We equip shops and shopping centres with customer-service machines.
We need a child-high indoor robot that greets visitors, answers on a face screen and leads them to goods.

1. Volume is 1,000 a year. This is a middle-priced product, so cost matters, but so does a clean look.
2. It works in dry shops on hard floors. It must climb and hold on 1:12 ramps, and cross bevelled mats up to 10 mm thick.
3. It leads at 0.5 m/s or faster and turns on the spot within a 500 mm circle. It is no taller than 1.25 m and no heavier than 25 kg.
4. It runs 8 hours at an average draw of 50 W, and recharges within 10 hours.
5. It parks itself on our floor dock. The dock has an infrared beacon and two sprung pins, 40 mm apart across the direction of travel, which press up on anything 25 to 35 mm above the floor. It supplies a regulated 29.4 V at 3 A.
6. The face has a touch screen of at least 8 inches. It turns 50° to each side within 1.5 s, and aims anywhere from 10° to 40° above level. It gives way when a child pushes it.
7. From full speed it stops within 250 mm on a level polished floor. It must notice people, shelves and stair edges in time, and stop if it touches anything.
8. An emergency stop must work even if one of its contacts fails. Staff must still be able to push the robot aside when it is stopped or switched off.
9. It must not topple when stood on a 10° slope.
10. Gaps round moving parts that a child can reach stay under 5 mm wherever they could pinch.
11. Shop staff can change the battery with hand tools, with the robot standing.

## Design

## What the floor and the children ask

I plan for 22 kg, or 216 N.

- **Ramp:** 216/12 = 18 N to hold. Starting uphill at 0.5 m/s² adds 11 N, so 29 N.
- **Push:** the mass centre should lie about 326 mm up and 6 mm ahead of the axle. A narrow, tall machine tips long before it breaks, so tipping limits the loads on neck and column.
- **Turning:** the base is a rounded square of 396 by 394 mm. Its corners sweep 447 mm.

## Layout choices

| Question | Chosen | Alternative | Why it loses |
|---|---|---|---|
| Support | Two central drive wheels, four castors | Wheels 100 mm ahead, one castor 125 mm behind | Nearest tipping edge 63 mm from the centre with the castor swung the worst way, against 103 mm |
| Wheel mounting | Sprung trailing arms | Fixed axle | Front castors on a 10 mm mat lift the axle 5.6 mm, and the wheels hang |
| Upper body | Inner column of two extrusions | Load-bearing covers | Opening a cover would take the structure apart |
| Covers | Injection moulding | Thermoforming | Bosses, screw wells and lap joints would be added by hand |
| Head tilt | Worm motor | Stepper and belt | The head would sink without power |

The battery lies between chassis and deck, and the heavy steel is low: the 5 mm chassis alone is about 3.7 kg. The deck is aluminium, which saves about 1.5 kg higher up.

## Keeping two tyres on the ground

Each wheel hangs on a 5 mm steel arm, pivoted 78 mm ahead of the axle. The spring is compressed 58.5 − 54 = 4.5 mm. At 12.7 N/mm that is 57 N, and half of it reaches the tyre. With about 13 N from motor and wheel, each tyre presses with 42 N.

The wheel can drop 6 mm. A 10 mm mat needs 10 × 141/250 = 5.6 mm, and the foot of a 1:12 ramp 5.1 mm.

Each gear motor gives 2 N m, or 32 N at a 62.5 mm radius: 64 N in all against 29 N. At 100 rpm the 125 mm wheels run 0.65 m/s. The motor's bearings take 360 N. If a crest puts all the weight on the wheels, each carries 108 N.

Two pins, 38 mm apart, locate each arm's block, so the wheel keeps its direction when refitted.

## Stopping, and seeing first

Braking unloads the tyres through the arm. At a friction of 0.4 each carries 42/(1 + 0.59 × 0.4) = 34 N. The 27 N of grip gives 1.24 m/s². With a 50 ms delay the stop takes 0.173 + 0.033 = 0.21 m.

A laser scanner looks out of a 12 mm slot round the base, over about 180°. A depth camera looks 25° down from the chest, and ultrasonic sensors face front and rear. Two cliff sensors see the floor about 400 mm ahead of the front castors, and eight more ring the pan.

The soft bumper covers switch strips that close after 2 mm and yield 7.5 mm more. On the level that is enough from 0.08 m/s (4 mm of delay and 2.6 mm of braking), so the controller slows to this near obstacles and in reverse.

Nose down on a 1:12 ramp the robot brakes at only (27 − 18)/22 = 0.41 m/s², and from 0.08 m/s it would need about 12 mm. There the controller keeps to 0.5 m/s (0.33 m to stop), slows down from 0.5 m before obstacles and creeps up to them at 0.05 m/s (2.5 + 3 = 5.5 mm). Unless scanner and depth camera both work, it never goes faster than these creeping speeds.

## A head that turns, tilts and gives way

**Pan.** A stepper of 0.52 N m drives a 20:80 belt, which gives 2.1 N m before losses. The drive is rated at 1 N m, with 1.5 N m peak. Reaching 60°/s in 0.25 s takes 1.8 kg × (0.125 m)² × 4.2 rad/s² = 0.12 N m. Two 6805 bearings stand 30 mm apart. The robot tips at about 21 N on the head, which loads the upper one with 21 × 0.29/0.03 = 200 N, small against a static rating of about 2.6 kN.

**Tilt.** The worm motor gives 3.5 N m at 10 rpm. A 1.8 kg head whose centre lies 60 mm off the axis needs 1.1 N m. A disc spring presses two friction washers with 300 N. At a friction of 0.3 and a mean radius of 10 mm they slip at 2 × 0.3 × 300 N × 10 mm = 1.8 N m, below the 3.5 N m that the worm motor gives. A push from the front must lift the head's weight as well, 2.9 N m in all. With 500 N on the washers it would be 4.1 N m, and the robot would tip first. The clutch's hold on the head is to be tested.

A bowl on the neck fills the opening under the head. Guard walls leave 2 mm at the nape and 3.9 mm at the chin.

## Pieces at 1,000 a year

| Pieces | Material | Process, and what it asks |
|---|---|---|
| Most covers | ABS, mostly 2.5 to 3 mm | Injection moulding: draft, even walls, cored bosses |
| Light rim, ear lights, chest window | PC | Injection moulding |
| Face panel, arm lights | Acrylic | Laser: flat outlines |
| Bumper, microphone boot | EPDM | Compression moulding |
| Chassis, drive arms, column foot | S235 steel, zinc-plated | Laser; the arms are bent |
| Deck, yoke, brackets, head plate | 5052 aluminium | Laser; bent where needed |
| Uprights | 6063 extrusion | Sawn, tapped in a jig |
| Posts, risers, pivot blocks | 6061 | Sawn and tapped |
| Pan shaft and housing | 6061 | Turned |
| Tilt hub and pin | 303 stainless | Turned; the hub is broached |

Motors, wheels, castors, bearings, belt, sensors, computers, display and battery are bought.

## Power, stop and leads

The battery holds 25.2 V × 20 Ah = 504 Wh. With a tenth kept back it gives 454/50 = 9.1 h. Charging takes 20/3 = 6.7 h plus the taper, with the computers off. Two nickel-plated brass plates under the nose meet the dock's pins.

Each contact of the stop button has its own relay, and the two relays lie in series. A stop cuts the drives and applies the wheel brakes, while the computers stay on. A separate button lifts the brakes while it is held. It is fed straight from the battery, which is why a tenth is kept.

The head's leads pass the pan shaft's 18 mm bore. They only twist 60° each way, so no slip ring is needed.

## Building and opening it

Chassis, posts and deck come first, then skirt, slot liner and light rim, then column and hip. Drives and pan go in from below. The pan joint, collar, neck and head follow, then torso covers and battery.

The battery is drawn out by a webbing loop, after two door screws, two spacers and a bar. For the front shell, the collar is unscrewed from below and slides 18 mm up the neck.

## Check against the brief

The model below still lacks the wider base with its ballast and stronger wheel springs, the touch sensors in the covers, and the finger guards; all of them hold up its release.

| Need | Verdict |
|---|---|
| Cost at 1,000 a year | Not costed; pieces, tooling and assembly have to be priced before release |
| Clean look | No screw shows from the front; the look is yours to approve |
| Ramp | Met on paper: nose down at friction 0.4 the tyres hold 27 N, against 18 N; climbing nose up, the arms press them down, and they grip with 2 × 0.4 × 42/(1 − 0.59 × 0.4) = 44 N, against 29 N |
| 10 mm mats | To be tested: 5.6 of 6 mm drop used, and tyre load falls to about 24 N |
| Speed, turning circle | Met: 0.65 m/s against 0.5 m/s, 447 mm within 500 mm |
| Height | Met: at most 1.11 m while tilting, under 1.25 m |
| Mass | 22 kg estimated; to be weighed |
| 8 h, recharge | 9.1 h and about 7 h calculated; the 50 W average is to be tested. The pack must be renewed once it has aged to 88% of its capacity, which leaves 8 h |
| Dock | Contacts met: plates 40 mm apart, 28.5 mm above the floor, where the pins reach 25 to 35 mm; parking itself is to be tested |
| Face | Met: 9 inch (at least 8), 60° each way (50°), 5° to 45° above level (10° to 40°), about 1.1 s for 50° (1.5 s) |
| Head gives way | Still missed in tilt, whose clutch slips at 1.8 N m: from the front, against the head's weight, that takes (1.8 + 1.1)/0.15 = 19 N at the crown, and 21 N tips the robot. This is safe only with the wider base called for below. Pan slips at its stepper at about 1.5 N m; to be tested |
| Stop in 250 mm | 0.21 m calculated at a friction of 0.4; to be tested on polished floors |
| Notice obstacles and edges | To be tested |
| Stop on touch | Met on paper at the bumper, from 0.08 m/s on the level and from 0.05 m/s nose down on a 1:12 ramp (5.5 of 7.5 mm); missed from full speed, where the sensors must act first, and above the bumper, where nothing feels a touch: the covers need touch sensors that cut the drives |
| Emergency stop, pushing aside | Stop and brake release met by the circuit; the force to push it against its gears is to be tested |
| 10° slope | Forward and back met by estimate: balance at atan(103/326) = 17.5°; sideways, where the wheel springs let it lean, to be tested |
| Finger gaps | 3.9 mm at the chin, to be tested with a probe; missed under the base, where the pan's openings leave nearly 10 mm before and behind each tyre. Wheels and castors need finger guards that move with them and still clear a 10 mm mat |
| Battery change | Access met with hand tools; a webbing loop gives a hold on the pack, and the pull it takes between its foam pads is to be tested |

**Weak spots, of which I accept only the last:**

- A steady push of about 30 N at shoulder height tips the robot (216 × 103/750). The rear castors already lift at about 17 N, since the sprung wheels carry 84 N: (216 × 103 − 84 × 109)/750. Rubber skids catch a tilt at about 12°, but do not cure this. A wider base would help, at the cost of room to turn. It must come, as far as the 500 mm circle allows, with whatever it and the other changes leave of the 25 kg as ballast low down. The wheel springs must press harder in step with the weight: at 25 kg, today's 27 N of grip would stretch the level stop to 0.23 m, and downhill stops still more. The push it then stands has to be worked out and tested against a child's; the wheels may need more drop at a ramp's foot.
- Hard braking on a grippy floor (friction 0.8) makes 15 N m, against 16 N m that keep the rear castors down. The wider base must raise this margin too.
- Skirt and hip are closed rings, so changing the skirt means lifting off the column.

design.py (build123d, millimetres) builds the pieces and their assembly, and ends with product, the parts list, where each made piece names the folder of its shop programs. Its other words: bodies: what moves as one, the first standing still; joins: how the copies of a body hold; joints: a tree, each at 0 in the pose drawn; stops: copies that meet at the end of a range; couples: gears, screws, belts and cables; rolls: how it runs on the floor; springs: their two ends; cables: drawn only; order: each copy with the way it comes from, and how far; show: about six seconds of the product at work; along: threaded on before the wire is fixed; yearly: how many are made in a year; spec: the ratings, loads, sizes and flows of such a product; drives: what moves each axis; tolerances: datums, sizes and fits that matter, by piece. Part 1 of 4:

FILE: design.py
import math
from bisect import bisect
from functools import cache

from build123d import *

# The robot faces -x; its left side is -y. The origin is on the floor between the drive wheels, under the pan axis.

UP, DOWN, BACK, FORE, RIGHT, LEFT = (0, 0, 1), (0, 0, -1), (1, 0, 0), (-1, 0, 0), (0, 1, 0), (0, -1, 0)
SIDES = (1, -1)
ON_BASE = (Align.CENTER, Align.CENTER, Align.MIN)
HANGING = (Align.CENTER, Align.CENTER, Align.MAX)
CLEAR = {2.2: 2.5, 2.9: 3.4, 3: 3.4, 3.5: 4, 4: 4.5, 5: 5.5, 6: 6.6, 10: 11}  # clearance holes by screw
PILOT = {2.2: 1.7, 2.9: 2.3, 3.5: 2.8}  # pilot holes for tapping screws

# Shells. Rows: height, front, back, half width, fullness (2 is an ellipse)
WALL, THIN_WALL, DRAFT = 3, 2.5, 0.7
CORNER_R, ROOT_R = WALL / 2, 1  # inside corners between walls, and at the roots of thin or steeply met walls
BOSS_D, WELL_D, TAPE, GLUE_GAP = 7, 9, 0.1, 0.1
PRESS, SEAT_PLAY, JOURNAL_FIT = 0.02, 0.02, 0.01  # bearing fits N7, H7 and m5
LIP_H, LIP_OUT, LIP_IN, REBATE = 2, 1.7, 2.85, 1.4  # lap joints, as depths under the skin
PAN_Z, BAND_Z, SKIRT_Z, SLOT_Z, RIM_Z, HIP_Z, WAIST_Z = 30, 58, 58.5, 212, 224, 234, 378
SPLIT_X, LEAN = -10, 1  # seam between front and back shell, and their draft there
BUMPER_ROWS = [(PAN_Z, -185, 185, 184, 3.1), (33, -192, 192, 191, 3.1), (41, -198, 198, 197, 3.1), (53, -198, 198, 197, 3.1), (BAND_Z, -195, 195, 194, 3.1)]
PAN_ROWS = [(PAN_Z, -182, 182, 181, 3.1), (BAND_Z, -182.5, 182.5, 181.5, 3.1)]  # behind the bumper
BUMPER_T, BUMPER_GAP, EDGE_Z, EDGE_W, EDGE_T, EDGE_LEAD = 2, 0.4, 47, 10, 13, 4  # hollow halves, each close over a switch strip that stands 7.5 proud of the skirt
EDGE_HEAD, EDGE_WALL = 4, 1  # the strip's contacts close after 2 mm, and its hollow foot gives 7.5 more
SKIRT_ROWS = [(SKIRT_Z, -188, 188, 187, 3.1), (110, -185, 185, 184, 3.1), (165, -177, 177, 176, 3.1), (196, -170, 169, 169, 3.1), (207, -166, 165, 165, 3.1), (SLOT_Z, -160, 159, 159, 3.1)]
LINER_ROWS = [(SLOT_Z, -144, 146, 143.5, 3.1), (RIM_Z, -144.5, 146.5, 144, 3.1)]
RIM_ROWS = [(RIM_Z, -152, 149, 150, 3.1), (228, -157, 154, 155, 3.1), (HIP_Z, -159, 156, 157, 3.1)]
HIP_ROWS = [(HIP_Z, -159, 156, 157, 3.1), (242, -158.5, 155, 156.5, 3.1), (265, -153, 143, 150, 3), (305, -137, 112, 131, 2.8), (342, -123, 89, 115, 2.6), (WAIST_Z, -117, 78, 107, 2.5)]
TORSO_ROWS = [(374, -117, 78, 107, 2.5), (420, -120, 73, 109, 2.5), (465, -124, 75, 112, 2.5), (500, -127, 87, 114, 2.5), (540, -129, 95, 117, 2.5), (610, -131, 104, 120, 2.5), (700, -131, 110, 123, 2.5), (770, -128, 112, 124, 2.5), (830, -125, 112, 124, 2.5)]
SEAM = [(-170, 748), (-128, 761), (-62, 791), (-10, 813), (40, 821), (85, 814), (150, 797)]  # x, z of the collar's lower edge
SEAM_FALL = 0.012  # the back shell's edge falls away, so that it draws off under the collar
PAN_WELLS, PAN_HOLE = [(x, y) for x in (-82, 82) for y in (-150, 150)], 5  # M4 holes that take up the moulding's scatter over 342
NOTCH_LEAN = 4  # flanks of the notches for the switch strips' leads
SKIRT_GATE_X, LINER_GATE_X, GATE_ROOM = 104, 122, 10  # skirt and liner lie face to face; each has a hole for the other's sprue mark
SLOT_SCREWS = [(x, side * y) for x, y in ((-30, 115), (100, 85)) for side in SIDES]
LOOM_X, LOOM_L, LOOM_W = 26, 128, 210  # opening for the column's foot and the looms
LINER_FRONT, LINER_TIP = -52, -69  # hollow front of the slot's wall, behind the scanner
RECEIVER_X, RECEIVER_Y, RECEIVER = -81, 134, (20, 12, 11)
DOOR_Z, DOOR_W, DOOR_H, DOOR_R, DOOR_RIM, DOOR_GAP = 146, 176, 80, 8, 4, 0.4  # battery door in the skirt's back
HIP_SCREWS, HIP_OPENING = [(x, y) for y in (86, -86) for x in (-12, 12)], (116, 154)  # the hip lifts over the base board
HIP_HATCH = (-72, 64, 112)  # x, length, width: the scanner and a driver pass the hip's top
SONAR_Z, SONAR_D, LAMP_Z, LAMP_D = 331, 14, 349, 5
REAR_SONAR_Z, SONAR_BEZEL = 347, 20  # both sonars look level, out of bezels that lean with the hip
GRILLE_Z, GRILLE_HOLES, GRILLE_PITCH, GRILLE_D = 423, (9, 11), 5, 1.5  # air inlet in the belly
CHEST_Z, CHEST_W, CHEST_H, RANGER_Z, RANGER_D = 668, 92, 17, 609, 8
DEPTH_X, DEPTH_Y, DEPTH_DIP, DEPTH_RISE = -106, 58, 25, 9  # the depth camera's bosses; it looks down at the floor ahead
BRACKET_Z, BRACKET_X, BRACKET_Y = (470, 700), -78, 82
BACK_Z, BACK_POST = (500, 740), 40  # the back shell's screws
STOP_X, STOP_Z, POWER_X, POWER_Z, POCKET_D = 87, 706, 94, 645, 50
RELEASE_Y, RELEASE_Z, RELEASE_POCKET = -48, 690, 26  # held down, this button lifts the wheel brakes
BUTTON_Y, SOCKET_Y, BUTTON_HOLE, SOCKET_HOLE = -10.5, 13, 16.2, 12.2
FAN_X, FAN_Z, FAN_S, FAN_T, FAN_PITCH = 80, 570, 60, 15, 50
SPEAKER_X, SPEAKER_Y, SPEAKER_Z, SPEAKER_PITCH = 72, 55, 600, 70
VENT_W, VENT_PITCH = 3, 7

# Collar and neck. Collar rows: front, back, half width, fullness, share of the way from seam to rim
COLLAR_ROWS = [(-128, 112, 124, 2.5, 0), (-124, 110, 121, 2.5, 0.2), (-114, 106, 114, 2.4, 0.5), (-101, 98, 104, 2.3, 0.78), (-87, 89, 93, 2.2, 1)]
COLLAR_RIM_Z, COLLAR_RISE, COLLAR_LAND, DISH_Z, DISH_R = 834, 0.1, 6, 819, 58
COLLAR_POSTS, COLLAR_POST, INSERT_D, INSERT_L = [(x, y) for x in (-38, 38) for y in (-26, 26)], 40, 5, 8  # screwed on from under the shoulder plate
COLLAR_LIFT = 18  # how far it slides up the neck to free the front shell; 25 are free
NECK_D, NECK_GAP, RING_R, RING_H = 64, 1.5, 55, 8
BOWL_R, BOWL_ANGLE, BOWL_LEAN, BOWL_W, NECK_SCREW_Y = 85, 75, 3, 92, 24  # shield under the head, higher at the back

# Arm covers: outlines as x, z. Their flat top passes ARM_AT and falls toward the back and toward the tip
ARM = [(52, 771), (22, 778), (-12, 771), (-37, 749), (-51, 704), (-56, 634), (-52, 565), (-36, 531), (-4, 540), (36, 580), (61, 650), (69, 730)]
ARM_PANEL = [(40, 755), (18, 759), (-4, 751), (-18, 731), (-26, 694), (-32, 637), (-35, 577), (-25, 547), (-1, 555), (28, 589), (46, 650), (52, 720)]
ARM_AT, ARM_SWEEP, ARM_TAPER = (12, 141, 740), 0.14, 0.105
ARM_EDGE = [(-48, -1.5), (-20, 0), (-10, 2.5), (-4, 6.5), (-1, 11), (0, 16)]  # depth under the top, inset from the outline
PANEL_DOME, LIGHT_T = [(0, 0), (1.4, 0.1), (2.4, 5), (3.1, 15), (3.5, 30)], 1.5
ARM_SCREW_Z, ARM_POST, NOTCH_D, ARM_LED = (650, 730), 65, 10, (-25, 665)
ARM_PEGS, PEG_D, PEG_L = [(18, 715), (0, 592)], 5.4, 7  # the panel plugs in over the arm's screws
PEG_GROMMET = (8, 5, 12, 1.8, 1.5)  # hole, bore, flange, its thickness, panel
STRIP_L, STRIP_W, STRIP_T = 80, 8, 2  # LED strips
LAMP_PLUG, ARM_PLUG = (24, 8, 6), (-7, 690)  # each lamp's inline plug; an arm's is stuck behind its light
RIM_LEDS = [(x, side * y, side * turn) for x, y, turn in ((-85, 95, 45), (40, 120, 0)) for side in SIDES]

# Head, about the tilt axis: x up the face, y to the left, z to the back. Rows: depth, chin, crown, half width, fullness
TILT_Z, HOME = 950, 15  # the face leans back by HOME
FACE_U, HEAD_SPLIT = -92, -44
FACE_ROWS = [(FACE_U, -92, 126, 117, 3.3), (-86, -97, 133, 122, 3.25), (-70, -102, 141, 127, 3.1), (HEAD_SPLIT, -105, 146, 130, 2.95)]
SKULL_ROWS = [(HEAD_SPLIT, -105, 146, 130, 2.95), (-15, -102, 145, 129, 2.8), (20, -92, 143, 125, 2.6), (55, -74, 136, 113, 2.4), (82, -52, 125, 96, 2.3), (101, -28, 110, 76, 2.2), (115, 4, 90, 50, 2.1), (122, 29, 70, 24, 2), (124, 43, 55, 7, 2)]
FACE_PANEL, PANEL_T, SCREEN_TAPE = (-89, 123, 114, 3.3), 2, 0.5
SCREEN_V, SCREEN_W, SCREEN_H, BEZEL, DISPLAY_T, GLASS_ROOM = 19, 184, 138, 6, 5, 1.2
DISPLAY_SCREWS = [(v, y) for v in (-61, 61) for y in (-78, 78)]
CAMERA_V, LENS_Y, LENS_D, CAMERA_Y, CAMERA_U = 107, (-4, 14), 8, 27, -83
PLATE_U, PLATE_SCREWS = -76, [(v, y) for v in (-68, 104) for y in (-62, 62)]
HEAD_POSTS, HEAD_POST = [(v, y) for v in (-25, 100) for y in (-90, 90)], 40
MIC_U, MIC_V, MIC_Y, MIC_D = -62, 124, (-36, -12, 12, 36), 2
MIC_BAR, BOOT_T, BOOT_D, BOOT_BORE, BOOT_SQUEEZE = (14, 86, 4), 1.5, 8, 3, 1
SCOOP_V, SCOOP_U, SCOOP_R = 143, 121, 40  # vent recess at the back of the crown
NECK_SLOT_W, NECK_SLOT_END, NECK_SLOT_NOSE, NECK_SLOT_TOP = 70, 80, 44, -17
NECK_SLOT_LEAN = 30  # the slot runs through the nape at this angle, so that its end is blunt
GUARD_Y, GUARD_T, GUARD_GAP, GUARD_DRAFT = 38, 1.4, 2, 0.5  # walls from the slot's edges up to the neck's bowl
GUARD_V, GUARD_NOSE, GUARD_SPLIT, GUARD_ROOF = -80.5, -40, 9, -14
EAR = [(86, 44), (90, 30), (84, -5), (68, -31), (38, -40), (-4, -41), (-34, -38), (-45, -24), (-39, 6), (-16, 30), (24, 46), (60, 50)]  # v, u
EAR_CAP = [(82, 41), (85, 29), (79, -3), (65, -27), (37, -35), (2, -36), (-17, -31), (-25, -17), (-24, 5), (-9, 27), (25, 41), (59, 45)]
EAR_LIGHT_T, EAR_CAP_T, EAR_LAMP, EAR_SOCKET_Y, EAR_HOLE = 2, 2.5, (25, 5), 116, 9.5
EAR_PLUG = (38, 86)  # v, y: the ear lamps' inline plugs, on the head plate

# Running gear
WHEEL_D, WHEEL_W, TYRE_T, TRACK, WHEEL_ARCH = 125, 30, 7, 300, 126
AXLE_Z, AXLE_D, AXLE_COLLAR_D, HUB_D, HUB_L, HUB_Y = WHEEL_D / 2, 12, 15, 24, 25, (TRACK - WHEEL_W) / 2
KEY_W, KEY_L, KEY_SHAFT, KEY_HUB = 4, 20, 2.5, 1.8  # DIN 6885
END_WASHER = (4.3, 16, 1.2)
CHASSIS_Z, CHASSIS_T, CHASSIS_L, CHASSIS_W, CHASSIS_R = 100, 5, 354, 316, 105
MOTOR_D, MOTOR_L, MOTOR_PCD, MOTOR_PILOT, MOTOR_FLANGE = 42, 118, 35, 25, 44
PIVOT_X, PIVOT_Y, PIVOT_Z, PIVOT_D, BUSH_D, BUSH_GRIP, BUSH_FLANGE, END_FLOAT = -78, 101, 46, 6, 8, 0.06, 1, 0.2  # each wheel trails on a long, low arm
BLOCK_L, BLOCK_W, BLOCK_H, BLOCK_PITCH = 16, 50, 60, 14
DOWEL_D, DOWEL_L, DOWEL_IN, DOWEL_PITCH = 4, 12, 7, 38
DOWEL_POSITION = 0.08  # their holes are reamed through hardened jig bushes
DOWEL_FIT, DOWEL_TIGHT, DOWEL_LOOSE = 0.01, 3.98, 4.03  # the pin's m6, and the reamers for block and chassis
DIAMOND_D, DIAMOND_LAND, DIAMOND_W = 3.99, 0.8, 3  # the inner pin's g6 head bears fore and aft only, and takes up 0.1 of error in the pitch
SWING_RANGE, DROOP_R, DROOP_SLOT, DROOP_SPARE = (-5, 4.4), 32, 6.6, 3  # the wheel rises 7 to its buffer, and drops 6 to its stop
SEAT_X, SEAT_Z, SEAT_L, SPRING_LEVER, BUFFER_H = 22, 46, 30, 39, 15
SPRING_D, SPRING_WIRE, SPRING_FREE, SPRING_COILS, SPRING_L = 23, 2.8, 58.5, 6, CHASSIS_Z - SEAT_Z
CASTOR_AT, CASTOR_WELL, RISER_D = [(x, y) for x in (-125, 125) for y in (92, -92)], 86, 30  # as far out as they can swing inside the pan
CASTOR_H, CASTOR_D, CASTOR_W, CASTOR_TRAIL, CASTOR_HEAD, CASTOR_FORK, CASTOR_STEM = 70, 50, 18, 16, 36, 22, 15
SKID_AT, SKID_D, SKID_H, SKID_STUD, PAN_POST_D = [(x, y) for x in (-168, 168) for y in (50, -50)], 25, 15, 18, 16  # feet that catch a tilt, 15 over the floor
LOOM_HOLES, LOOM_GROMMET, EARTH_AT = [(60, side * 104) for side in SIDES], (30, 24, 34, 2, CHASSIS_T), (95, -88)
CLIFF_AT, CLIFF_PITCH, CLIFF_Z, CLIFF_LEAN = [(163, 22, 30), (100, 152, 35)], 18, 42, 60  # x, y and heading, in each quarter; each sees the floor 60 further out
FAR_CLIFF_AT = (134, 50, 12)  # two more look ahead out of the slot, from the light rim, and see the floor 400 before the castors
CONTACT_AT, CONTACT_L, CONTACT_W, CONTACT_T, CONTACT_PITCH = [(-120, side * 20) for side in SIDES], 60, 20, 1.5, 40  # it docks nose first, as its receivers look
FLOOR_BOARD, FLOOR_BOARD_X, FLOOR_BOARD_Z, FLOOR_BOARD_HOLES = (76, 60), 86, 41, [(x, y) for x in (-33, 33) for y in (-25, 25)]

# Frame
SHEET = 3
BATTERY_L, BATTERY_W, BATTERY_H, BATTERY_PLAY, PAD_X, PAD_W, PAD_T = 152, 134, 70, 0.5, 45, 24, 6
POST_S, POST_L, DOOR_POST = 16, 81, 65
BAR_X, BAR_Y, BAR_Z = BATTERY_L / 2 + BATTERY_PLAY, (BATTERY_W + POST_S) / 2 + BATTERY_PLAY, 158  # the pack slides in between the rear posts, up to the front ones
POSTS = [(x, side * y) for x, y in ((BAR_X - POST_S / 2, BAR_Y), (-BAR_X - POST_S / 2, 50)) for side in SIDES]
POST_TAPPED, POST_DRILLED, TAP_DEPTH, DRILL_DEPTH = 14, 18, 9, 12
DECK_Z, DECK_T = CHASSIS_Z + CHASSIS_T + POST_L, 5
DECK_TOP = DECK_Z + DECK_T
LIDAR_X, LIDAR_D, LIDAR_H, LIDAR_PITCH, LIDAR_Z = -96, 76, 38, 40, DECK_TOP + SHEET
LUG_X, LUG_Y, LUG_W = -98, 47, 12  # the scanner's plate is screwed down from above, by two lugs
FOOT_X, FOOT_L, FOOT_W, FOOT_TOP, FOOT_SCREWS = -4, 64, 128, DECK_TOP + CHASSIS_T, [(x, y) for x in (-27, 13) for y in (-28, 28)]  # so is the column's foot
HEAD_SEAT = {3: 6.2, 5: 10}  # holes in the deck that take the button heads under both, and locate them
UPRIGHT_Y, PROFILE_L, PROFILE_W, PROFILE_WALL, PROFILE_WEB, CELL_X, CORE_D = 50, 40, 20, 2.5, 6.4, 10, 4.2
SHOULDER_Z, SHOULDER_T = 755, 5
SHOULDER_TOP = SHOULDER_Z + SHOULDER_T
HIP_BRACKET_Z, CLIP_Z, CLIP_D, CLIP_T, CLIP_W, CLIP_REACH = 350, 665, 12, 1.2, 10, 14
BOARD_Z, PLATE_PITCH, BOARD_POST, BOARD_T = (434, 570), 60, 8, 1.6  # base board and navigation computer face the back shell
BOARD_HOLES = [(x, y) for x in (-65, 65) for y in (-45, 45)]
BASE_BOARD, NECK_BOARD, NECK_BOARD_X = (140, 100), (50, 90), 69
NECK_BOARD_HOLES = [(x, y) for x in (-20, 14) for y in (-40, 40)]
PICO, PICO_V, PICO_HOLES = (100, 72), 66, [(v, y) for v in (-31, 31) for y in (-45, 45)]  # Pico-ITX head computer
BASE_PLUGS = {
    "battery": (-52, -42), "thermistor": (64, -24), "floor": (-31.5, -42), "left wheel": (-9, -42), "right wheel": (9, -42), "left rim": (25, -42), "right rim": (35, -42), "lamp": (46, -42),
    "left receiver": (21, -32), "right receiver": (33, -32), "front sonar": (45, -32), "rear sonar": (57, -32), "neck": (2, 12), "socket": (-60, 32),
    "left cliff": (28, -24), "right cliff": (41, -24), "release": (-56.5, 42), "stop": (-46, 42), "computers": (-28, 42), "head": (-10, 42), "key": (2, 42), "fan": (11, 42), "left arm": (21, 42), "right arm": (31, 42), "range": (43, 42)}
NECK_PLUGS = {"supply": (19, -14), "tilt": (19, 4), "encoder": (19, 20), "stepper": (-19, -20), "home": (-19, 22)}
FLOOR_PLUGS = {
    "uplink": (4, 0), "contacts": (-18, 0), "front edge": (-32, 0), "rear edge": (32, 0),
    "cliff 1": (-32, 12), "cliff 2": (-16, 24), "cliff 3": (-32, -12), "cliff 4": (-16, -24), "cliff 5": (32, 12), "cliff 6": (16, 24), "cliff 7": (32, -12), "cliff 8": (16, -24)}

# Pan joint
PAN_BEARING, PAN_SPAN, PAN_FLOAT, WAVE_H = (25, 37, 7), 30, 0.3, 1.7  # 6805
HOUSING_D, HOUSING_FLANGE, HOUSING_FOOT, HOUSING_H, HOUSING_PCD, HOUSING_MOUTH = 44, 64, 5, 38, 53, 32
PAN_BORE, SPACER_D, SHAFT_HEAD, SHAFT_HEAD_H, SHAFT_PCD, SHAFT_Z, YOKE_Z = 18, 28.5, 38, 15, 28, 713, 886
BELT_PITCH, BELT_TEETH, BELT_W, BIG_TEETH, SMALL_TEETH, BELT_SPAN = 2, 120, 10, 80, 20, 67.28  # GT2
PULLEY_TOP, PULLEY_FACE, PULLEY_HUB, SMALL_HUB, LOCK_NUT_H = 746, 11, 7, 6, 3.5
FLAG_Z, FLAG_T, FLAG_R, FLAG_FINGER, HOME_X, HOME_Y = 721, 5, 38.5, 27, 36, 8
PAN_RANGE, PAN_OVERRUN, STOP_R, STOP_D, STOP_L = (-60, 60), 5, 37, 12, 35  # the same post stands in each wheel spring, and leans clear of its coils
STEPPER_S, STEPPER_L, STEPPER_PITCH, STEPPER_PILOT, STEPPER_SHAFT, STEPPER_FLAT, STEPPER_CAP = 42.3, 48, 31, 22, 24, 2, 7  # NEMA 17
CRADLE_L, CRADLE_W, CRADLE_Y, BELT_SLIDE = 40, 76, 31, 1.6  # the stepper stands on a plate under the shoulder plate, and comes out downward

# Tilt joint
YOKE_T, YOKE_Y, WORM_LEAN, WORM_BOSS, RING_T = 5, 44, 35, 13, 0.9
WORM_HOLES = [(x, y) for x in (-35, 13) for y in (-15, 15)]
TILT_BEARING, TILT_FLANGE = (12, 21, 5), (23, 1.1)  # F6801
JOURNAL_Y, CARRIER_Y, CARRIER_T, FRICTION_T, CLUTCH_D, HUB_END = 40.1, 50, 3, 1, 28, 71
TILT_RANGE, TILT_OVERRUN, TILT_STOP_R, STOP_DROP, STOP_SLOT, STOP_HEAD, STOP_SPACER = (-10, 30), 3, 36, 35, 9, 7, 6
CARRIER_W, CARRIER_SCREWS, ENCODER_PITCH, ENCODER_POST = 56, [(v, y) for v in (-15, 15) for y in (-66, 66)], 32, 3

HEAD = Location((0, 0, TILT_Z), (0, HOME, 0)) * Plane((0, 0, 0), UP, BACK).location
ACROSS = Plane((0, 0, 0), BACK, LEFT)  # x to the back, height upward


def at(point, axis=UP, x_dir=None):
    """A place with its z along the axis."""
    return Plane(origin=point, x_dir=x_dir, z_dir=axis).location


def peg(point, axis, length, d, draft=DRAFT):
    """A drafted pin that is d across at the point and grows along the axis."""
    plane = Plane(point, z_dir=axis)
    return Solid.make_cone(d / 2, d / 2 + length * math.tan(math.radians(draft)), length, plane) if draft else Solid.make_cylinder(d / 2, length, plane)


def bore(point, axis, length, d):
    return peg(point, axis, length, d, 0)


def well(seat, axis, depth, d=WELL_D):
    """A recess that opens along the axis from its floor at the seat, taken at a depth under its skin."""
    return peg(Vector(seat) - Vector(axis) * depth, axis, 190, d + 2 * depth)


def recessed(solid, recesses, depth, radius=CORNER_R):
    """A cover's body at a depth, less its recesses. On the wall's inside they meet it in round corners."""
    rest = solid.cut(*recesses)
    return rest.fillet(radius, new_edges(solid, *recesses, combined=rest).filter_by(GeomType.BSPLINE)) if depth == WALL else rest


def at_height(edges, z):
    """Those edges that lie level at a height."""
    return edges.filter_by(lambda edge: all(abs((edge @ t).Z - z) < 0.01 for t in (0, 0.5)))


def eased(rows, count):
    """Rows at even steps, on curves that pass through the given ones and never overshoot them."""
    steps = [math.hypot(b[0] - a[0], max(abs(v - u) for u, v in zip(a[1:4], b[1:4]))) for a, b in zip(rows, rows[1:])]
    rates = [[(v - u) / h for u, v in zip(a, b)] for a, b, h in zip(rows, rows[1:], steps)]
    slopes = [rates[0], *([2 * p * q / (p + q) if p * q > 0 else 0 for p, q in zip(a, b)] for a, b in zip(rates, rates[1:])), rates[-1]]
    out = []
    for i in range(count):
        s, k = i * sum(steps) / (count - 1), 0
        while k < len(steps) - 1 and s > steps[k]:
            s, k = s - steps[k], k + 1
        t, h = s / steps[k], steps[k]
        out.append([(1 + 2 * t) * (1 - t) ** 2 * a + t * (1 - t) ** 2 * h * p + t * t * (3 - 2 * t) * b + t * t * (t - 1) * h * q for a, b, p, q in zip(rows[k], rows[k + 1], slopes[k], slopes[k + 1])])
    return out


def between(curve, x):
    """The height of a chain of points at x."""
    k = min(max(bisect([p[0] for p in curve], x), 1), len(curve) - 1)
    (x0, y0), (x1, y1) = curve[k - 1][:2], curve[k][:2]
    return y0 + (y1 - y0) * (x - x0) / (x1 - x0)


def sunk(rows, depth, shut, count):
    """Rows of the surface that lies at a depth under the skin. shut names the closed ends; an open end runs 1 further."""
    fine, curves = eased(rows, 8 * count - 7), []
    for column, inward in ((1, 1), (2, -1), (3, -1)):
        leans = [math.atan2(b[column] - a[column], b[0] - a[0]) for a, b in zip([fine[0], *fine], [*fine[1:], fine[-1]])]
        curves.append([(r[0] - inward * depth * math.sin(a), r[column] + inward * depth * math.cos(a)) for r, a in zip(fine, leans)])
    first = rows[0][0] + (depth if "start" in shut else -bool(depth))
    last = rows[-1][0] - (depth if "end" in shut else -bool(depth))
    levels = [p[0] for p in curves[2][::8]]
    levels = [first + (z - levels[0]) * (last - first) / (levels[-1] - levels[0]) for z in levels]
    return [(z, *(between(c, z) for c in curves), r[4]) for z, r in zip(levels, fine[::8])]


def girth(x0, x1, half, n, mid=None):
    """24 points round a section that is widest at mid, from its back by its +y side."""
    mid, points = (x0 + x1) / 2 if mid is None else mid, []
    for k in range(24):
        c, s = math.cos(k * math.pi / 12), math.sin(k * math.pi / 12)
        r = (abs(c) ** n + abs(s) ** n) ** (-1 / n)
        points.append((mid + c * r * (x1 - mid if c > 0 else mid - x0), half * s * r))
    return points


def loop(points):
    return Wire([Edge.make_spline(points, periodic=True, parameters=list(range(len(points) + 1)))])


def ring(row, depth=0, mid=None):
    z, x0, x1, half, n = row
    return loop([(x, y, z) for x, y in girth(x0 + depth, x1 - depth, half - depth, n, mid)])


def body(rows, depth=0, shut="", mid=None, count=14):
    """The smooth solid through the rows, at a depth under its skin."""
    return Solid.make_loft([ring(row, 0, mid) for row in sunk(rows, depth, shut, count)])


def lip(row, mid=None):
    """The tongue of a lap joint, on a rim that looks up."""
    return Solid.extrude(Face(ring(row, LIP_OUT, mid), [ring(row, LIP_IN, mid)]), (0, 0, LIP_H))


def rebate(row, mid=None):
    return Solid.extrude(Face(ring((row[0] - 1, *row[1:]), REBATE, mid)), (0, 0, LIP_H + 1.3))


def on_skin(rows, column, z):
    """The place on a shell's front (column 1) or back (column 2) at a height, with its z pointing out."""
    curve = [(r[0], r[column]) for r in eased(rows, 120)]
    way = 1 if column == 2 else -1
    return at((between(curve, z), 0, z), (way, 0, -way * (between(curve, z + 5) - between(curve, z - 5)) / 10), RIGHT)


def slots(point, axis, along, length, count, reach=60):
    """A row of vent slots, each lying along a direction, cut along the axis from the point."""
    with BuildPart(mode=Mode.PRIVATE) as vents:
        with BuildSketch(Plane(point, along, axis)):
            with GridLocations(0, VENT_PITCH, 1, count):
                SlotOverall(length, VENT_W)
        extrude(amount=reach)
    return vents.part.solids()


def folded(points, t, r):
    """The section of sheet that is bent square at the corners of its middle line."""
    ways = [(Vector(b) - Vector(a)).normalized() for a, b in zip(points, points[1:])]
    normals = [Vector(-w.Y, w.X) for w in ways]
    shifts = [normals[0], *(a + b for a, b in zip(normals, normals[1:])), normals[-1]]
    sides = [[Vector(p) + s * side * t / 2 for p, s in zip(points, shifts)] for side in SIDES]
    face = Face(Wire.make_polygon([*sides[1], *sides[0][::-1]]))
    for k in range(1, len(points) - 1):
        inner = 0 if ways[k - 1].cross(ways[k]).Z > 0 else 1
        for corner, radius in ((sides[inner][k], r), (sides[1 - inner][k], r + t)):
            face = face.fillet_2d(radius, [face.vertices().sort_by_distance(corner)[0]])
    return face


# Shells of the base


def pan_body(depth):
    return body(PAN_ROWS, depth, "start", count=2)


def pan_wells(depth):
    return [well((x, y, CHASSIS_Z - WALL), DOWN, depth) for x, y in PAN_WELLS]


CLIFFS = [Location((i * x, j * y, 0), (0, 0, j * (90 - i * (90 - heading)))) for i in (-1, 1) for j in SIDES for x, y, heading in CLIFF_AT]  # each looks along its x
FAR_CLIFFS = [Location((-FAR_CLIFF_AT[0], j * FAR_CLIFF_AT[1], 0), (0, 0, j * (180 - FAR_CLIFF_AT[2]))) for j in SIDES]  # right, left
CLIFF_SCREWS, FAR_CLIFF_SCREWS = ([tuple((place * Pos(0, side * CLIFF_PITCH / 2)).position)[:2] for place in group for side in SIDES] for group in (CLIFFS, FAR_CLIFFS))
FAR_CLIFF_Z = RIM_Z + CLIFF_Z - PAN_Z
FLOOR_BOARD_SCREWS = [(FLOOR_BOARD_X + x, y) for x, y in FLOOR_BOARD_HOLES]


def lead_notches():
    """Ways for the switch strips' leads through the pan's front and back."""
    low, high = EDGE_Z - 3, BAND_Z + 1
    with BuildPart(mode=Mode.PRIVATE) as notches:
        with BuildSketch(Plane.YZ):
            Polygon(*((side * (EDGE_LEAD / 2 + (z - low) * math.tan(math.radians(NOTCH_LEAN))), z) for side, z in ((1, low), (1, high), (-1, high), (-1, low))), align=None)
        extrude(amount=220, both=True)
    return notches.part.solid()


def cliff_windows(sensors, z):
    """Slots in a floor, through which its cliff sensors look out and down."""
    with BuildPart(mode=Mode.PRIVATE) as windows:
        with BuildSketch(Plane.XY.offset(z)):
            with Locations(*sensors), Locations((5, 0)):
                SlotOverall(22, 11)
        extrude(amount=WALL + CORNER_R)
    return windows.part.solids()


def make_base_pan():
    bosses = [((x, y, CLIFF_Z), 2.2, 5) for x, y in CLIFF_SCREWS] + [((x, y, FLOOR_BOARD_Z), 2.9, 6) for x, y in FLOOR_BOARD_SCREWS]
    with BuildPart() as pan:
        add(pan_body(0))
        add(pan_body(WALL), mode=Mode.SUBTRACT)
        fillet(at_height(pan.edges(), PAN_Z + WALL), CORNER_R)
        add([peg((x, y, CHASSIS_Z), DOWN, CHASSIS_Z - PAN_Z - 1, WELL_D + 2 * WALL) for x, y in PAN_WELLS])
        add([peg(p, DOWN, p[2] - PAN_Z - 1, d) for p, _, d in bosses])
        add(pan_wells(0), mode=Mode.SUBTRACT)
        add([bore((x, y, CHASSIS_Z), DOWN, 2 * WALL, PAN_HOLE) for x, y in PAN_WELLS], mode=Mode.SUBTRACT)
        add([bore(p, DOWN, p[2] - PAN_Z - 2, PILOT[screw]) for p, screw, _ in bosses], mode=Mode.SUBTRACT)
        with BuildSketch(Plane.XY.offset(PAN_Z)):  # openings for wheels, castors and studs
            with GridLocations(0, TRACK - 6, 1, 2):
                RectangleRounded(WHEEL_ARCH, WHEEL_W + 16, 8)
            with Locations(*CASTOR_AT):
                Circle(CASTOR_WELL / 2)
            with Locations(*CONTACT_AT), GridLocations(CONTACT_PITCH, 0, 2, 1):
                Circle(CLEAR[3] / 2)
            with Locations(*SKID_AT):
                Circle(CLEAR[6] / 2)
        extrude(amount=WALL + CORNER_R, mode=Mode.SUBTRACT)
        add([lead_notches(), *cliff_windows(CLIFFS, PAN_Z)], mode=Mode.SUBTRACT)
    return pan.part


def bumper_body(depth):
    return body(BUMPER_ROWS, depth, "start end", count=14)


def make_bumper():
    """The front half of the band: soft and hollow, with two lips that are bonded to the pan."""
    with BuildPart() as bumper:
        add(bumper_body(0))
        add([bumper_body(BUMPER_T), pan_body(-GLUE_GAP)], mode=Mode.SUBTRACT)
        split(bisect_by=Plane.YZ.offset(-BUMPER_GAP / 2), keep=Keep.BOTTOM)
    return bumper.part


@cache
def skirt_body(depth):
    return body(SKIRT_ROWS, depth, "end", count=24)


def slot_openings(z, height):
    """Where scanner, uprights, looms and the four long screws pass the slot."""
    with BuildPart(mode=Mode.PRIVATE) as openings:
        with BuildSketch(Plane.XY.offset(z)):
            with Locations((LOOM_X, 0)):
                RectangleRounded(LOOM_L, LOOM_W, 15)
            with Locations((LIDAR_X, 0)):
                Circle(LIDAR_D / 2 + 2)
            with Locations((LUG_X, 0)):
                SlotOverall(2 * LUG_Y + LUG_W + 4, LUG_W + 4, rotation=90)
            with Locations(*SLOT_SCREWS):
                Circle(CLEAR[4] / 2)
        extrude(amount=height)
    return openings.part.solids()


def doorway(grow):
    """The battery door's opening, carried out through the skirt's back."""
    with BuildPart(mode=Mode.PRIVATE) as way:
        with BuildSketch(Plane((BAR_X + DOOR_POST - 10, 0, DOOR_Z), RIGHT, BACK)):
            RectangleRounded(DOOR_W + 2 * grow, DOOR_H + 2 * grow, DOOR_R + grow)
        extrude(amount=120)
    return way.part.solid()


def make_skirt():
    with BuildPart() as skirt:
        add(skirt_body(0))
        add(skirt_body(WALL), mode=Mode.SUBTRACT)
        add([peg((x, y, DECK_TOP), UP, SLOT_Z - DECK_TOP - 1, 9) for x, y in SLOT_SCREWS])
        add([*slot_openings(DECK_TOP, SLOT_Z - DECK_TOP), bore((LINER_GATE_X, 0, SLOT_Z), DOWN, WALL + 1, GATE_ROOM)], mode=Mode.SUBTRACT)
        add([bore((RECEIVER_X, side * (RECEIVER_Y - 1), SLOT_Z), DOWN, WALL + 1, 5) for side in SIDES], mode=Mode.SUBTRACT)  # receivers' leads
        add(doorway(0), mode=Mode.SUBTRACT)
        add(doorway(DOOR_RIM).cut(skirt_body(REBATE)), mode=Mode.SUBTRACT)
    return skirt.part


DOOR_SEATS = [(BAR_X + SHEET + DOOR_POST + WALL, side * BAR_Y, BAR_Z) for side in SIDES]


def door_wells(depth):
    return [well(seat, BACK, depth) for seat in DOOR_SEATS]


def make_battery_door():
    with BuildPart() as door:
        add(skirt_body(0) & doorway(DOOR_RIM - DOOR_GAP))
        add(skirt_body(REBATE - 0.2).cut(doorway(-DOOR_GAP)), mode=Mode.SUBTRACT)
        add(skirt_body(WALL).cut(*door_wells(WALL)), mode=Mode.SUBTRACT)
        add(door_wells(0), mode=Mode.SUBTRACT)
        add([bore(Vector(seat) + (1, 0, 0), FORE, WALL + 2, CLEAR[4]) for seat in DOOR_SEATS], mode=Mode.SUBTRACT)
    return door.part


def liner_body(depth):
    """A tray whose front is hollowed behind the scanner."""
    wires = []
    for z, x0, x1, half, n in sunk(LINER_ROWS, depth, "start", 2):
        points, back = [(x, y, z) for x, y in girth(x0, x1, half, n)], depth - (z - SLOT_Z) / 30
        tip = half * (1 - ((x0 + x1 - 2 * (LINER_TIP + back)) / (x1 - x0)) ** n) ** (1 / n)
        wall = Edge.make_spline([(LINER_TIP + back, -tip, z), *points[17:], *points[:8], (LINER_TIP + back, tip, z)], parameters=[0.25, *range(1, 16), 15.75])
        wires.append(Wire([wall, Edge.make_three_point_arc(wall @ 1, (LINER_FRONT + back, 0, z), wall @ 0)]))
    return Solid.make_loft(wires, ruled=True)


def make_slot_liner():
    with BuildPart() as liner:
        add(liner_body(0))
        add(liner_body(THIN_WALL), mode=Mode.SUBTRACT)
        fillet(liner.edges(Select.LAST) - at_height(liner.edges(), RIM_Z), THIN_WALL / 2)
        add([peg((x, y, RIM_Z), DOWN, RIM_Z - SLOT_Z - 1, 9) for x, y in SLOT_SCREWS])
        add([*slot_openings(SLOT_Z, RIM_Z - SLOT_Z), bore((SKIRT_GATE_X, 0, SLOT_Z), UP, THIN_WALL + 1, GATE_ROOM)], mode=Mode.SUBTRACT)
    return liner.part


def rim_body(depth):
    return body(RIM_ROWS, depth, "start", SPLIT_X, 6)


def make_light_rim():
    with BuildPart() as rim:
        add(rim_body(0))
        add(rim_body(WALL), mode=Mode.SUBTRACT)
        add(lip(RIM_ROWS[-1], SPLIT_X))
        add([peg((x, y, FAR_CLIFF_Z), DOWN, FAR_CLIFF_Z - RIM_Z - 1, 5) for x, y in FAR_CLIFF_SCREWS])
        add([bore((x, y, FAR_CLIFF_Z), DOWN, FAR_CLIFF_Z - RIM_Z - 2, PILOT[2.2]) for x, y in FAR_CLIFF_SCREWS], mode=Mode.SUBTRACT)
        add([*slot_openings(RIM_Z, WALL + 1), *cliff_windows(FAR_CLIFFS, RIM_Z)], mode=Mode.SUBTRACT)
    return rim.part


def hip_body(depth):
    return body(HIP_ROWS, depth, "end", SPLIT_X, 20)


SONARS = [at(on_skin(HIP_ROWS, column, z).position, way, across) for column, z, way, across in ((1, SONAR_Z, FORE, LEFT), (2, REAR_SONAR_Z, BACK, RIGHT))]
STATUS_LAMP = on_skin(HIP_ROWS, 1, LAMP_Z)


def sonar_holes(reach):
    return [Solid.make_cylinder((SONAR_D + GLUE_GAP) / 2, reach + 8, Plane(place).offset(-8)) for place in SONARS]


def make_hip_shell(drilled=True):
    with BuildPart() as hip:
        add(hip_body(0))
        add([hip_body(WALL), rebate(HIP_ROWS[0], SPLIT_X)], mode=Mode.SUBTRACT)
        fillet(at_height(hip.edges(), WAIST_Z - WALL), CORNER_R)
        with BuildSketch(Plane.XY.offset(WAIST_Z)):  # the top, hidden in the waist
            RectangleRounded(*HIP_OPENING, 22)
            with Locations((HIP_HATCH[0], 0)):
                RectangleRounded(*HIP_HATCH[1:], 10)
            with Locations(*HIP_SCREWS):
                Circle(CLEAR[4] / 2)
        extrude(amount=-WALL - 1, mode=Mode.SUBTRACT)
        add(sonar_holes(8), mode=Mode.SUBTRACT)
        if drilled:
            add(Solid.make_cylinder((LAMP_D + GLUE_GAP) / 2, 12, Plane(STATUS_LAMP).offset(-8)), mode=Mode.SUBTRACT)
    return hip.part


# Shells of the torso


def torso_section(row, side, past):
    """The back (side 1) or front (side -1) half of a section, or both (0); each leans in from the seam by its draft."""
    z, x0, x1, half, n = row
    slope, edges = math.tan(math.radians(LEAN)), []
    for way in (side,) if side else SIDES:
        seam = SPLIT_X - way * past
        points = [(x, y * (1 - slope * abs(x - seam) / half), z) for x, y in girth(x0, x1, half, n, seam)]
        points = points[18:] + points[:7] if way > 0 else points[6:19]
        ends = [Vector(way * turn, way * slope, 0) * abs((x1 if way > 0 else x0) - seam) * math.pi / 12 for turn in SIDES]
        edges.append(Edge.make_spline(points, ends, parameters=list(range(13)), scale=False))
    return Wire([*edges, Edge.make_line(points[-1], points[0])] if side else edges)


@cache
def torso_body(depth, side):
    return Solid.make_loft([torso_section(row, side, 1 if depth and side else 0) for row in sunk(TORSO_ROWS, depth, "", 18)])


def above_seam(fall=0):
    edge = Edge.make_spline([(x, -200, z - fall * (x - SPLIT_X)) for x, z in SEAM])
    top = Wire.make_polygon([edge @ 1, (SEAM[-1][0], -200, 900), (SEAM[0][0], -200, 900), edge @ 0], close=False)
    return Solid.extrude(Face(Wire([edge, *top.edges()])), (0, 400, 0))


def below_waist(side):
    """What is trimmed off a torso shell's lower edge, which rises from the seam by its draft."""
    return Solid.make_box(500, 500, 100, Plane((SPLIT_X, 0, WAIST_Z + 0.2)).rotated((0, -0.6 * side, 0))).moved(Pos(-250, -250, -100 - 250 * side * math.tan(math.radians(0.6))))


def seam_strips(outer, inner, start, length):
    """Strips along both upright seams, between two depths under the skin."""
    rows, strips = [r for r in eased(TORSO_ROWS, 18)], []
    for side in SIDES:
        edges = [Edge.make_spline([(start, side * (r[3] - depth), r[0]) for r in rows]) for depth in (outer, inner)]
        outline = Wire([*edges, *(Edge.make_line(edges[0] @ t, edges[1] @ t) for t in (0, 1))])
        strips.append(Solid.extrude(Face(outline), (length, 0, 0)))
    return strips


def arm_notches(grow=0):
    """Half in each torso shell: ways for the arm posts and the arm lamps' leads."""
    return [bore((SPLIT_X, -150, z), RIGHT, 300, NOTCH_D + 2 * grow) for z in (*ARM_SCREW_Z, sum(ARM_SCREW_Z) / 2)]


def chest_slot(grow):
    with BuildPart(mode=Mode.PRIVATE) as slot:
        with BuildSketch(Plane((-100, 0, CHEST_Z), RIGHT, FORE)):
            SlotOverall(CHEST_W + 2 * grow, CHEST_H + 2 * grow)
        extrude(amount=50)
    return slot.part.solid()


def skin_x(y, z, side):
    """How far back (side 1) or forward (side -1) the torso's skin lies at y and z."""
    _, x0, x1, half, n = min(eased(TORSO_ROWS, 240), key=lambda r: abs(r[0] - z))
    return SPLIT_X + ((x1 if side > 0 else x0) - SPLIT_X) * (1 - abs(y / half) ** n) ** (1 / n)


def pilots(points, side, screw):
    """Holes in bosses that stand along x, cored down to the wall."""
    return [bore(p, (side, 0, 0), abs(skin_x(p[1], p[2], side) - p[0]) - WALL - 2, PILOT[screw]) for p in points]


FRONT_BOSSES = [(BRACKET_X, side * BRACKET_Y, z) for z in BRACKET_Z for side in SIDES]
DEPTH_BOSSES = [(DEPTH_X, side * DEPTH_Y, CHEST_Z) for side in SIDES]
BACK_SEATS = [(PROFILE_L / 2 + BACK_POST + WALL, side * UPRIGHT_Y, z) for z in BACK_Z for side in SIDES]
FAN_BOSSES = [(FAN_X, y * FAN_PITCH / 2, FAN_Z + z * FAN_PITCH / 2) for y in SIDES for z in SIDES]
SPEAKER_BOSSES = [(SPEAKER_X, y * SPEAKER_Y, SPEAKER_Z + z * SPEAKER_PITCH / 2) for y in SIDES for z in SIDES]


def make_front_shell():
    with BuildPart() as shell:
        add(torso_body(0, -1))
        add(torso_body(WALL, -1).cut(*(peg(p, FORE, 60, BOSS_D + 0.5) for p in FRONT_BOSSES + DEPTH_BOSSES)), mode=Mode.SUBTRACT)
        add(seam_strips(LIP_OUT, LIP_IN, SPLIT_X, LIP_H))
        add([above_seam(), below_waist(-1)], mode=Mode.SUBTRACT)
        add([*pilots(FRONT_BOSSES, -1, 3.5), *pilots(DEPTH_BOSSES, -1, 2.9)], mode=Mode.SUBTRACT)
        add([chest_slot(0), bore((-100, 0, RANGER_Z), FORE, 50, RANGER_D + GLUE_GAP), *arm_notches()], mode=Mode.SUBTRACT)
        with BuildSketch(Plane((-100, 0, GRILLE_Z), RIGHT, FORE)):
            with GridLocations(GRILLE_PITCH, GRILLE_PITCH, *GRILLE_HOLES):
                Circle(GRILLE_D / 2)
        extrude(amount=50, mode=Mode.SUBTRACT)
    return shell.part


def make_chest_window():
    with BuildPart() as window:
        add(torso_body(0.2, -1) & chest_slot(-0.2))
        add(torso_body(WALL + TAPE, -1) & chest_slot(4))  # gluing flange
        add(torso_body(WALL + 1.2, -1), mode=Mode.SUBTRACT)
    return window.part


BUTTONS = [(STOP_X, 0, STOP_Z), (POWER_X, BUTTON_Y, POWER_Z), (POWER_X, RELEASE_Y, RELEASE_Z)]  # stop, power, brake release


def back_body(depth):
    """The back down to a depth, less its pockets and wells. The pockets are rounded at their floors."""
    pockets = [well((x, y, z), BACK, depth, d) for x, y, z, d in ((STOP_X, 0, STOP_Z, POCKET_D), (POWER_X, 0, POWER_Z, POCKET_D), (POWER_X, RELEASE_Y, RELEASE_Z, RELEASE_POCKET))]
    pockets = [pocket.fillet(CORNER_R + depth / 3, pocket.edges().sort_by(Axis.X)[:1]) for pocket in pockets]
    return recessed(torso_body(depth, 1), [*pockets, *(well(seat, BACK, depth) for seat in BACK_SEATS)], depth)

def make_back_shell():
    with BuildPart() as shell:
        add(back_body(0))
        add(back_body(WALL).cut(*(peg(p, BACK, 50, BOSS_D) for p in FAN_BOSSES + SPEAKER_BOSSES)), mode=Mode.SUBTRACT)
        add(seam_strips(REBATE, WALL + 2, SPLIT_X - 1, LIP_H + 1.3), mode=Mode.SUBTRACT)
        add([above_seam(SEAM_FALL), below_waist(1)], mode=Mode.SUBTRACT)
        add([*pilots(FAN_BOSSES, 1, 3.5), *pilots(SPEAKER_BOSSES, 1, 2.9), *arm_notches()], mode=Mode.SUBTRACT)
        add([bore(Vector(seat) + (1, 0, 0), FORE, WALL + 2, CLEAR[4]) for seat in BACK_SEATS], mode=Mode.SUBTRACT)
        add([bore((x + 1, y, z), FORE, WALL + 2, d) for x, y, z, d in (*((*seat, BUTTON_HOLE) for seat in BUTTONS), (POWER_X, SOCKET_Y, POWER_Z, SOCKET_HOLE))], mode=Mode.SUBTRACT)
        add(slots((FAN_X, 0, FAN_Z), BACK, RIGHT, 50, 6), mode=Mode.SUBTRACT)
        add([s for side in SIDES for s in slots((SPEAKER_X, side * SPEAKER_Y, SPEAKER_Z), BACK, RIGHT, 24, 6)], mode=Mode.SUBTRACT)
    return shell.part


# Arm covers: the right one is drawn, the left one is its mirror image

ARM_TOP = Plane(ARM_AT, (1, -ARM_SWEEP, 0), (ARM_SWEEP, 1, -ARM_TAPER))


def arm_point(x, z, level=0):
    return Vector(x, ARM_AT[1] + level - ARM_SWEEP * (x - ARM_AT[0]) + ARM_TAPER * (z - ARM_AT[2]), z)


def shrunk(points, inset):
    """An outline drawn in toward its middle."""
    spans = [(min(c), max(c)) for c in zip(*points)]
    return [tuple((lo + hi) / 2 + (v - (lo + hi) / 2) * (1 - 2 * inset / (hi - lo)) for v, (lo, hi) in zip(p, spans)) for p in points]


def on_arm(points):
    """An outline in the coordinates of the arm's flat top."""
    return [tuple(ARM_TOP.to_local_coords(arm_point(x, z)))[:2] for x, z in points]


ARM_SEATS = [(SPLIT_X, UPRIGHT_Y + PROFILE_W / 2 + ARM_POST + THIN_WALL, z) for z in ARM_SCREW_Z]
GROMMET_SINK = THIN_WALL * ARM_TOP.z_dir.Y - PEG_GROMMET[4]


def grommet_seats(d, depth):
    """Round recesses down to a depth under the arm's flat top, which open along y."""
    return [Solid.extrude(Face(Wire.make_circle(d / 2, Plane(arm_point(x, z), z_dir=ARM_TOP.z_dir))), (0, 9, 0)).moved(Pos(0, -depth / ARM_TOP.z_dir.Y, 0)) for x, z in ARM_PEGS]


def arm_body(depth):
    rows = sunk([(level, inset, -inset, -inset, 2) for level, inset in ARM_EDGE], depth, "end", 12)
    pad = Solid.make_loft([loop([arm_point(x, z, r[0]) for x, z in shrunk(ARM, r[1])]) for r in rows])
    return pad.cut(*(well(seat, RIGHT, depth) for seat in ARM_SEATS))


@cache
def make_right_arm_cover():
    with BuildPart() as arm:
        add(arm_body(0))
        add([arm_body(THIN_WALL)], mode=Mode.SUBTRACT)
        add(torso_body(-0.3, 0), mode=Mode.SUBTRACT)
        add([bore(Vector(seat) + (0, 1, 0), LEFT, THIN_WALL + 2, CLEAR[4]) for seat in ARM_SEATS], mode=Mode.SUBTRACT)
        add(grommet_seats(PEG_GROMMET[2] + 1, GROMMET_SINK), mode=Mode.SUBTRACT)
        add(grommet_seats(PEG_GROMMET[0] + 0.1, THIN_WALL + 0.2), mode=Mode.SUBTRACT)
        with BuildSketch(ACROSS):  # window for the LED strip and its plug
            with Locations(ARM_LED):
                RectangleRounded(STRIP_W + 3, STRIP_L + 6, 2)
            with Locations(((ARM_LED[0] + ARM_PLUG[0]) / 2 + 1, ARM_PLUG[1])):
                RectangleRounded(ARM_PLUG[0] - ARM_LED[0] + STRIP_W + 5, LAMP_PLUG[0] + 24, 2)
        extrude(amount=-160, mode=Mode.SUBTRACT)
    return arm.part


def mirrored(piece):
    with BuildPart() as twin:
        add(piece)
        mirror(about=Plane.XZ, mode=Mode.REPLACE)
    return twin.part


def make_left_arm_cover():
    return mirrored(make_right_arm_cover())


def make_arm_light():
    with BuildPart() as light:
        extrude(Face(loop(on_arm(shrunk(ARM, ARM_EDGE[-1][1] + 0.5)))), amount=LIGHT_T, dir=UP)
        add([bore((x, y, 0), UP, LIGHT_T, PEG_GROMMET[2] + 1) for x, y in on_arm(ARM_PEGS)], mode=Mode.SUBTRACT)
    return light.part


def make_right_arm_panel():
    rows = eased([(level, inset, inset, inset) for level, inset in PANEL_DOME], 12)
    with BuildPart() as panel:
        add(Solid.make_loft([loop([(x, y, r[0]) for x, y in shrunk(on_arm(ARM_PANEL), r[1])]) for r in rows]))
        add([peg((x, y, -PEG_L), UP, PEG_L, PEG_D - 0.1) for x, y in on_arm(ARM_PEGS)])
        chamfer(panel.edges().group_by(Axis.Z)[0], 0.5)
    return panel.part


def make_left_arm_panel():
    return mirrored(make_right_arm_panel())


# Collar and neck


def collar_rings(depth):
    """Rings of points from the seam over the rim into the dish, at a depth under the skin."""
    edge = Edge.make_spline(SEAM)
    seam = [tuple(edge @ (k / 80)) for k in range(81)]
    rim = lambda x: COLLAR_RIM_Z + COLLAR_RISE * x
    rings = [[Vector(x, y * (1 - math.tan(math.radians(LEAN)) * abs(x - SPLIT_X) / half), (between(seam, x0) + 0.5) * (1 - share) + rim(x) * share) for (x, y), (x0, _) in zip(girth(front, back, half, n, SPLIT_X * (1 - share)), girth(*COLLAR_ROWS[0][:4], SPLIT_X))] for front, back, half, n, share in COLLAR_ROWS]
    front, back, half, n, _ = COLLAR_ROWS[-1]
    rings.append([Vector(x, y, rim(x)) for x, y in girth(front + COLLAR_LAND, back - COLLAR_LAND, half - COLLAR_LAND, n, 0)])
    rings.append([Vector(x, y, DISH_Z) for x, y in girth(-DISH_R, DISH_R, DISH_R, 2)])
    columns = []
    for chain in zip(*rings):
        out = Vector(chain[0].X, chain[0].Y).normalized()
        ways = [*(b - a for a, b in zip(chain, chain[1:])), -out]
        normals = [(out * -w.Z + Vector(UP) * w.dot(out)).normalized() for w in ways]
        mitres = [-out * min(1.4, 1 / abs(normals[0].dot(out))), *((a + b) / (1 + a.dot(b)) for a, b in zip(normals, normals[1:]))]
        points = [p + m * depth for p, m in zip(chain, mitres)]
        columns.append([points[0] + (0, 0, between(seam, points[0].X) - between(seam, chain[0].X)), *points[1:]])
    return list(zip(*columns))


def collar_faces(rings):
    """The smooth shoulder, the rim's land, the dish and its floor."""
    wires = [loop(r) for r in rings]
    return [*Shell.make_loft(wires[:-2]).faces(), *Shell.make_loft(wires[-3:], ruled=True).faces(), Face(wires[-1])]


COLLAR_SEAT_Z = SHOULDER_TOP + COLLAR_POST


def make_collar():
    outer, inner = collar_rings(0), collar_rings(THIN_WALL)
    with BuildPart() as collar:
        add(Solid(Shell([*collar_faces(outer), *collar_faces(inner), *Shell.make_loft([loop(outer[0]), loop(inner[0])], ruled=True).faces()])).fix())
        creases = collar.edges().filter_by(lambda edge: edge.is_closed)
        fillet([creases.sort_by(lambda edge: edge.distance_to(points[0]))[0] for points in (inner[-3], inner[-2], outer[-1])], THIN_WALL)  # under the rim, and round the dish's floor
        add([peg((x, y, COLLAR_SEAT_Z), UP, DISH_Z - COLLAR_SEAT_Z - 1, 2 * INSERT_D) for x, y in COLLAR_POSTS])  # bosses for brass inserts
        add([peg((x, y, DISH_Z - THIN_WALL), DOWN, DISH_Z - THIN_WALL - COLLAR_SEAT_Z, INSERT_D - 0.4) for x, y in COLLAR_POSTS], mode=Mode.SUBTRACT)
        add(bore((0, 0, DISH_Z + 1), DOWN, THIN_WALL + 2, NECK_D + 2 * NECK_GAP + 4.4), mode=Mode.SUBTRACT)
    return collar.part


def make_neck_ring():
    r = NECK_D / 2 + NECK_GAP
    with BuildPart() as neck_ring:
        with BuildSketch(Plane.XZ) as section:
            with BuildLine():
                Polyline((r + 5, RING_H), (r, RING_H), (r + 0.15, -THIN_WALL), (r + 2, -THIN_WALL), (r + 2.15, RING_H - 2), (r + 5, RING_H - 2))
                RadiusArc((r + 5, RING_H - 2), (RING_R - 4, 0), 24)
                Polyline((RING_R - 4, 0), (RING_R, 0), (RING_R - 0.05, 1))
                RadiusArc((RING_R - 0.05, 1), (r + 5, RING_H), -26)
            make_face()
            fillet(section.vertices().sort_by_distance((r + 2, RING_H - 2))[0], ROOT_R)
        revolve(axis=Axis.Z)
    return neck_ring.part


BOWL_CUT = Plane.XY.rotated((0, -BOWL_LEAN, 0)).offset(-BOWL_R * math.cos(math.radians(BOWL_ANGLE)))


def make_neck():
    r, top, foot = NECK_D / 2, YOKE_Z - TILT_Z, DISH_Z + 2 - TILT_Z
    inner, outer, root = BOWL_R - 2, BOWL_R, lambda radius: (r, -math.sqrt(radius ** 2 - r ** 2))
    with BuildPart() as neck:
        with BuildSketch(Plane.XZ) as section:
            with BuildLine():
                Polyline(root(inner), (r - 0.2, top), (SHAFT_HEAD / 2 + 0.2, top), (SHAFT_HEAD / 2 + 0.2, top - THIN_WALL), (r - 3.2, top - THIN_WALL), (r - 2.4, foot), (r - 0.6, foot), root(outer))
                RadiusArc(root(outer), (outer, 0), -outer)
                Line((outer, 0), (inner, 0))
                RadiusArc((inner, 0), root(inner), inner)
            make_face()
            fillet([section.vertices().sort_by_distance(corner)[0] for corner in (root(inner), root(outer), (r - 3.2, top - THIN_WALL))], ROOT_R)
        revolve(axis=Axis.Z)
        split(bisect_by=BOWL_CUT, keep=Keep.BOTTOM)
        split(bisect_by=Plane.YZ.offset(outer * math.sin(math.radians(BOWL_ANGLE + BOWL_LEAN)) - 0.5), keep=Keep.BOTTOM)  # a flat for the gate
        Box(4 * outer, BOWL_W, 4 * outer, mode=Mode.INTERSECT)  # the carrier arms pass beside the bowl
        add([peg((0, side * NECK_SCREW_Y, top - 11), UP, 10, 6) for side in SIDES])
        add([bore((0, side * NECK_SCREW_Y, top), DOWN, 11, PILOT[2.9]) for side in SIDES], mode=Mode.SUBTRACT)
    return neck.part


# Shells of the head

LEDGE_U = FACE_U + PANEL_T + SCREEN_TAPE
MIC_HOLES = [(between([(r[0], r[2]) for r in eased(FACE_ROWS, 40)], MIC_U), y, MIC_U) for y in MIC_Y]


def face_body(depth):
    """The face frame down to a depth; its front lies behind the rebate for the face panel."""
    return body(FACE_ROWS, depth, "start", count=10).cut(Solid.make_box(400, 400, 10, Plane((-200, -200, LEDGE_U + min(depth, 2) - 10))))


def guard_channel(roof, tip, root):
    """A channel that is open toward the chin. Its walls are thinnest at the depth of its tip, and thicken toward its root."""
    def section(u, side):
        grow = side * (GUARD_T / 2 + abs(u - tip) * math.tan(math.radians(GUARD_DRAFT)))
        return Wire.make_polygon([(v, j * (GUARD_Y + grow), u) for v, j in ((roof + grow, 1), (roof + grow, -1), (-120 + side, -1), (-120 + side, 1))])

    outer, inner = (Solid.make_loft([section(u, side) for u in (tip, root)], ruled=True) for side in SIDES)
    return outer.cut(inner)


def chin_channel():
    return guard_channel(GUARD_V, GUARD_SPLIT - 1, LEDGE_U + 1)


def face_rooms():
    """The face frame's hollow, on both sides of the chin guard's root, with round corners."""
    rooms = face_body(WALL).cut(chin_channel()).solids()
    return [room.fillet(CORNER_R, [*at_height(room.edges(), LEDGE_U + 2), *room.edges().filter_by(lambda edge: edge.center().X < 0 and LEDGE_U + 3 < edge.center().Z < HEAD_SPLIT)]) for room in rooms]


def chin_guard():
    """Shuts the front of the neck's slot against fingers, close under the bowl."""
    with BuildPart(mode=Mode.PRIVATE) as guard:
        add(chin_channel())
        with BuildSketch(ACROSS):  # its legs reach on into the head shell, clear of its wall
            Polygon((GUARD_V - 7.5, GUARD_SPLIT), (SKULL_ROWS[0][1] + 5, HEAD_SPLIT - 1), (-125, HEAD_SPLIT - 1), (-125, GUARD_SPLIT), align=None)
        extrude(amount=50, both=True, mode=Mode.SUBTRACT)
        with BuildSketch(Plane((GUARD_V + 5, 0, 0), UP, FORE)):
            SlotOverall(-2 * GUARD_NOSE, NECK_SLOT_W + 2)
            Rectangle(2 * GUARD_SPLIT, NECK_SLOT_W + 2, align=(Align.MIN, Align.CENTER))
        extrude(amount=10, mode=Mode.SUBTRACT)
        split(bisect_by=Plane.XY.offset(HEAD_SPLIT))
    return guard.part.solid()
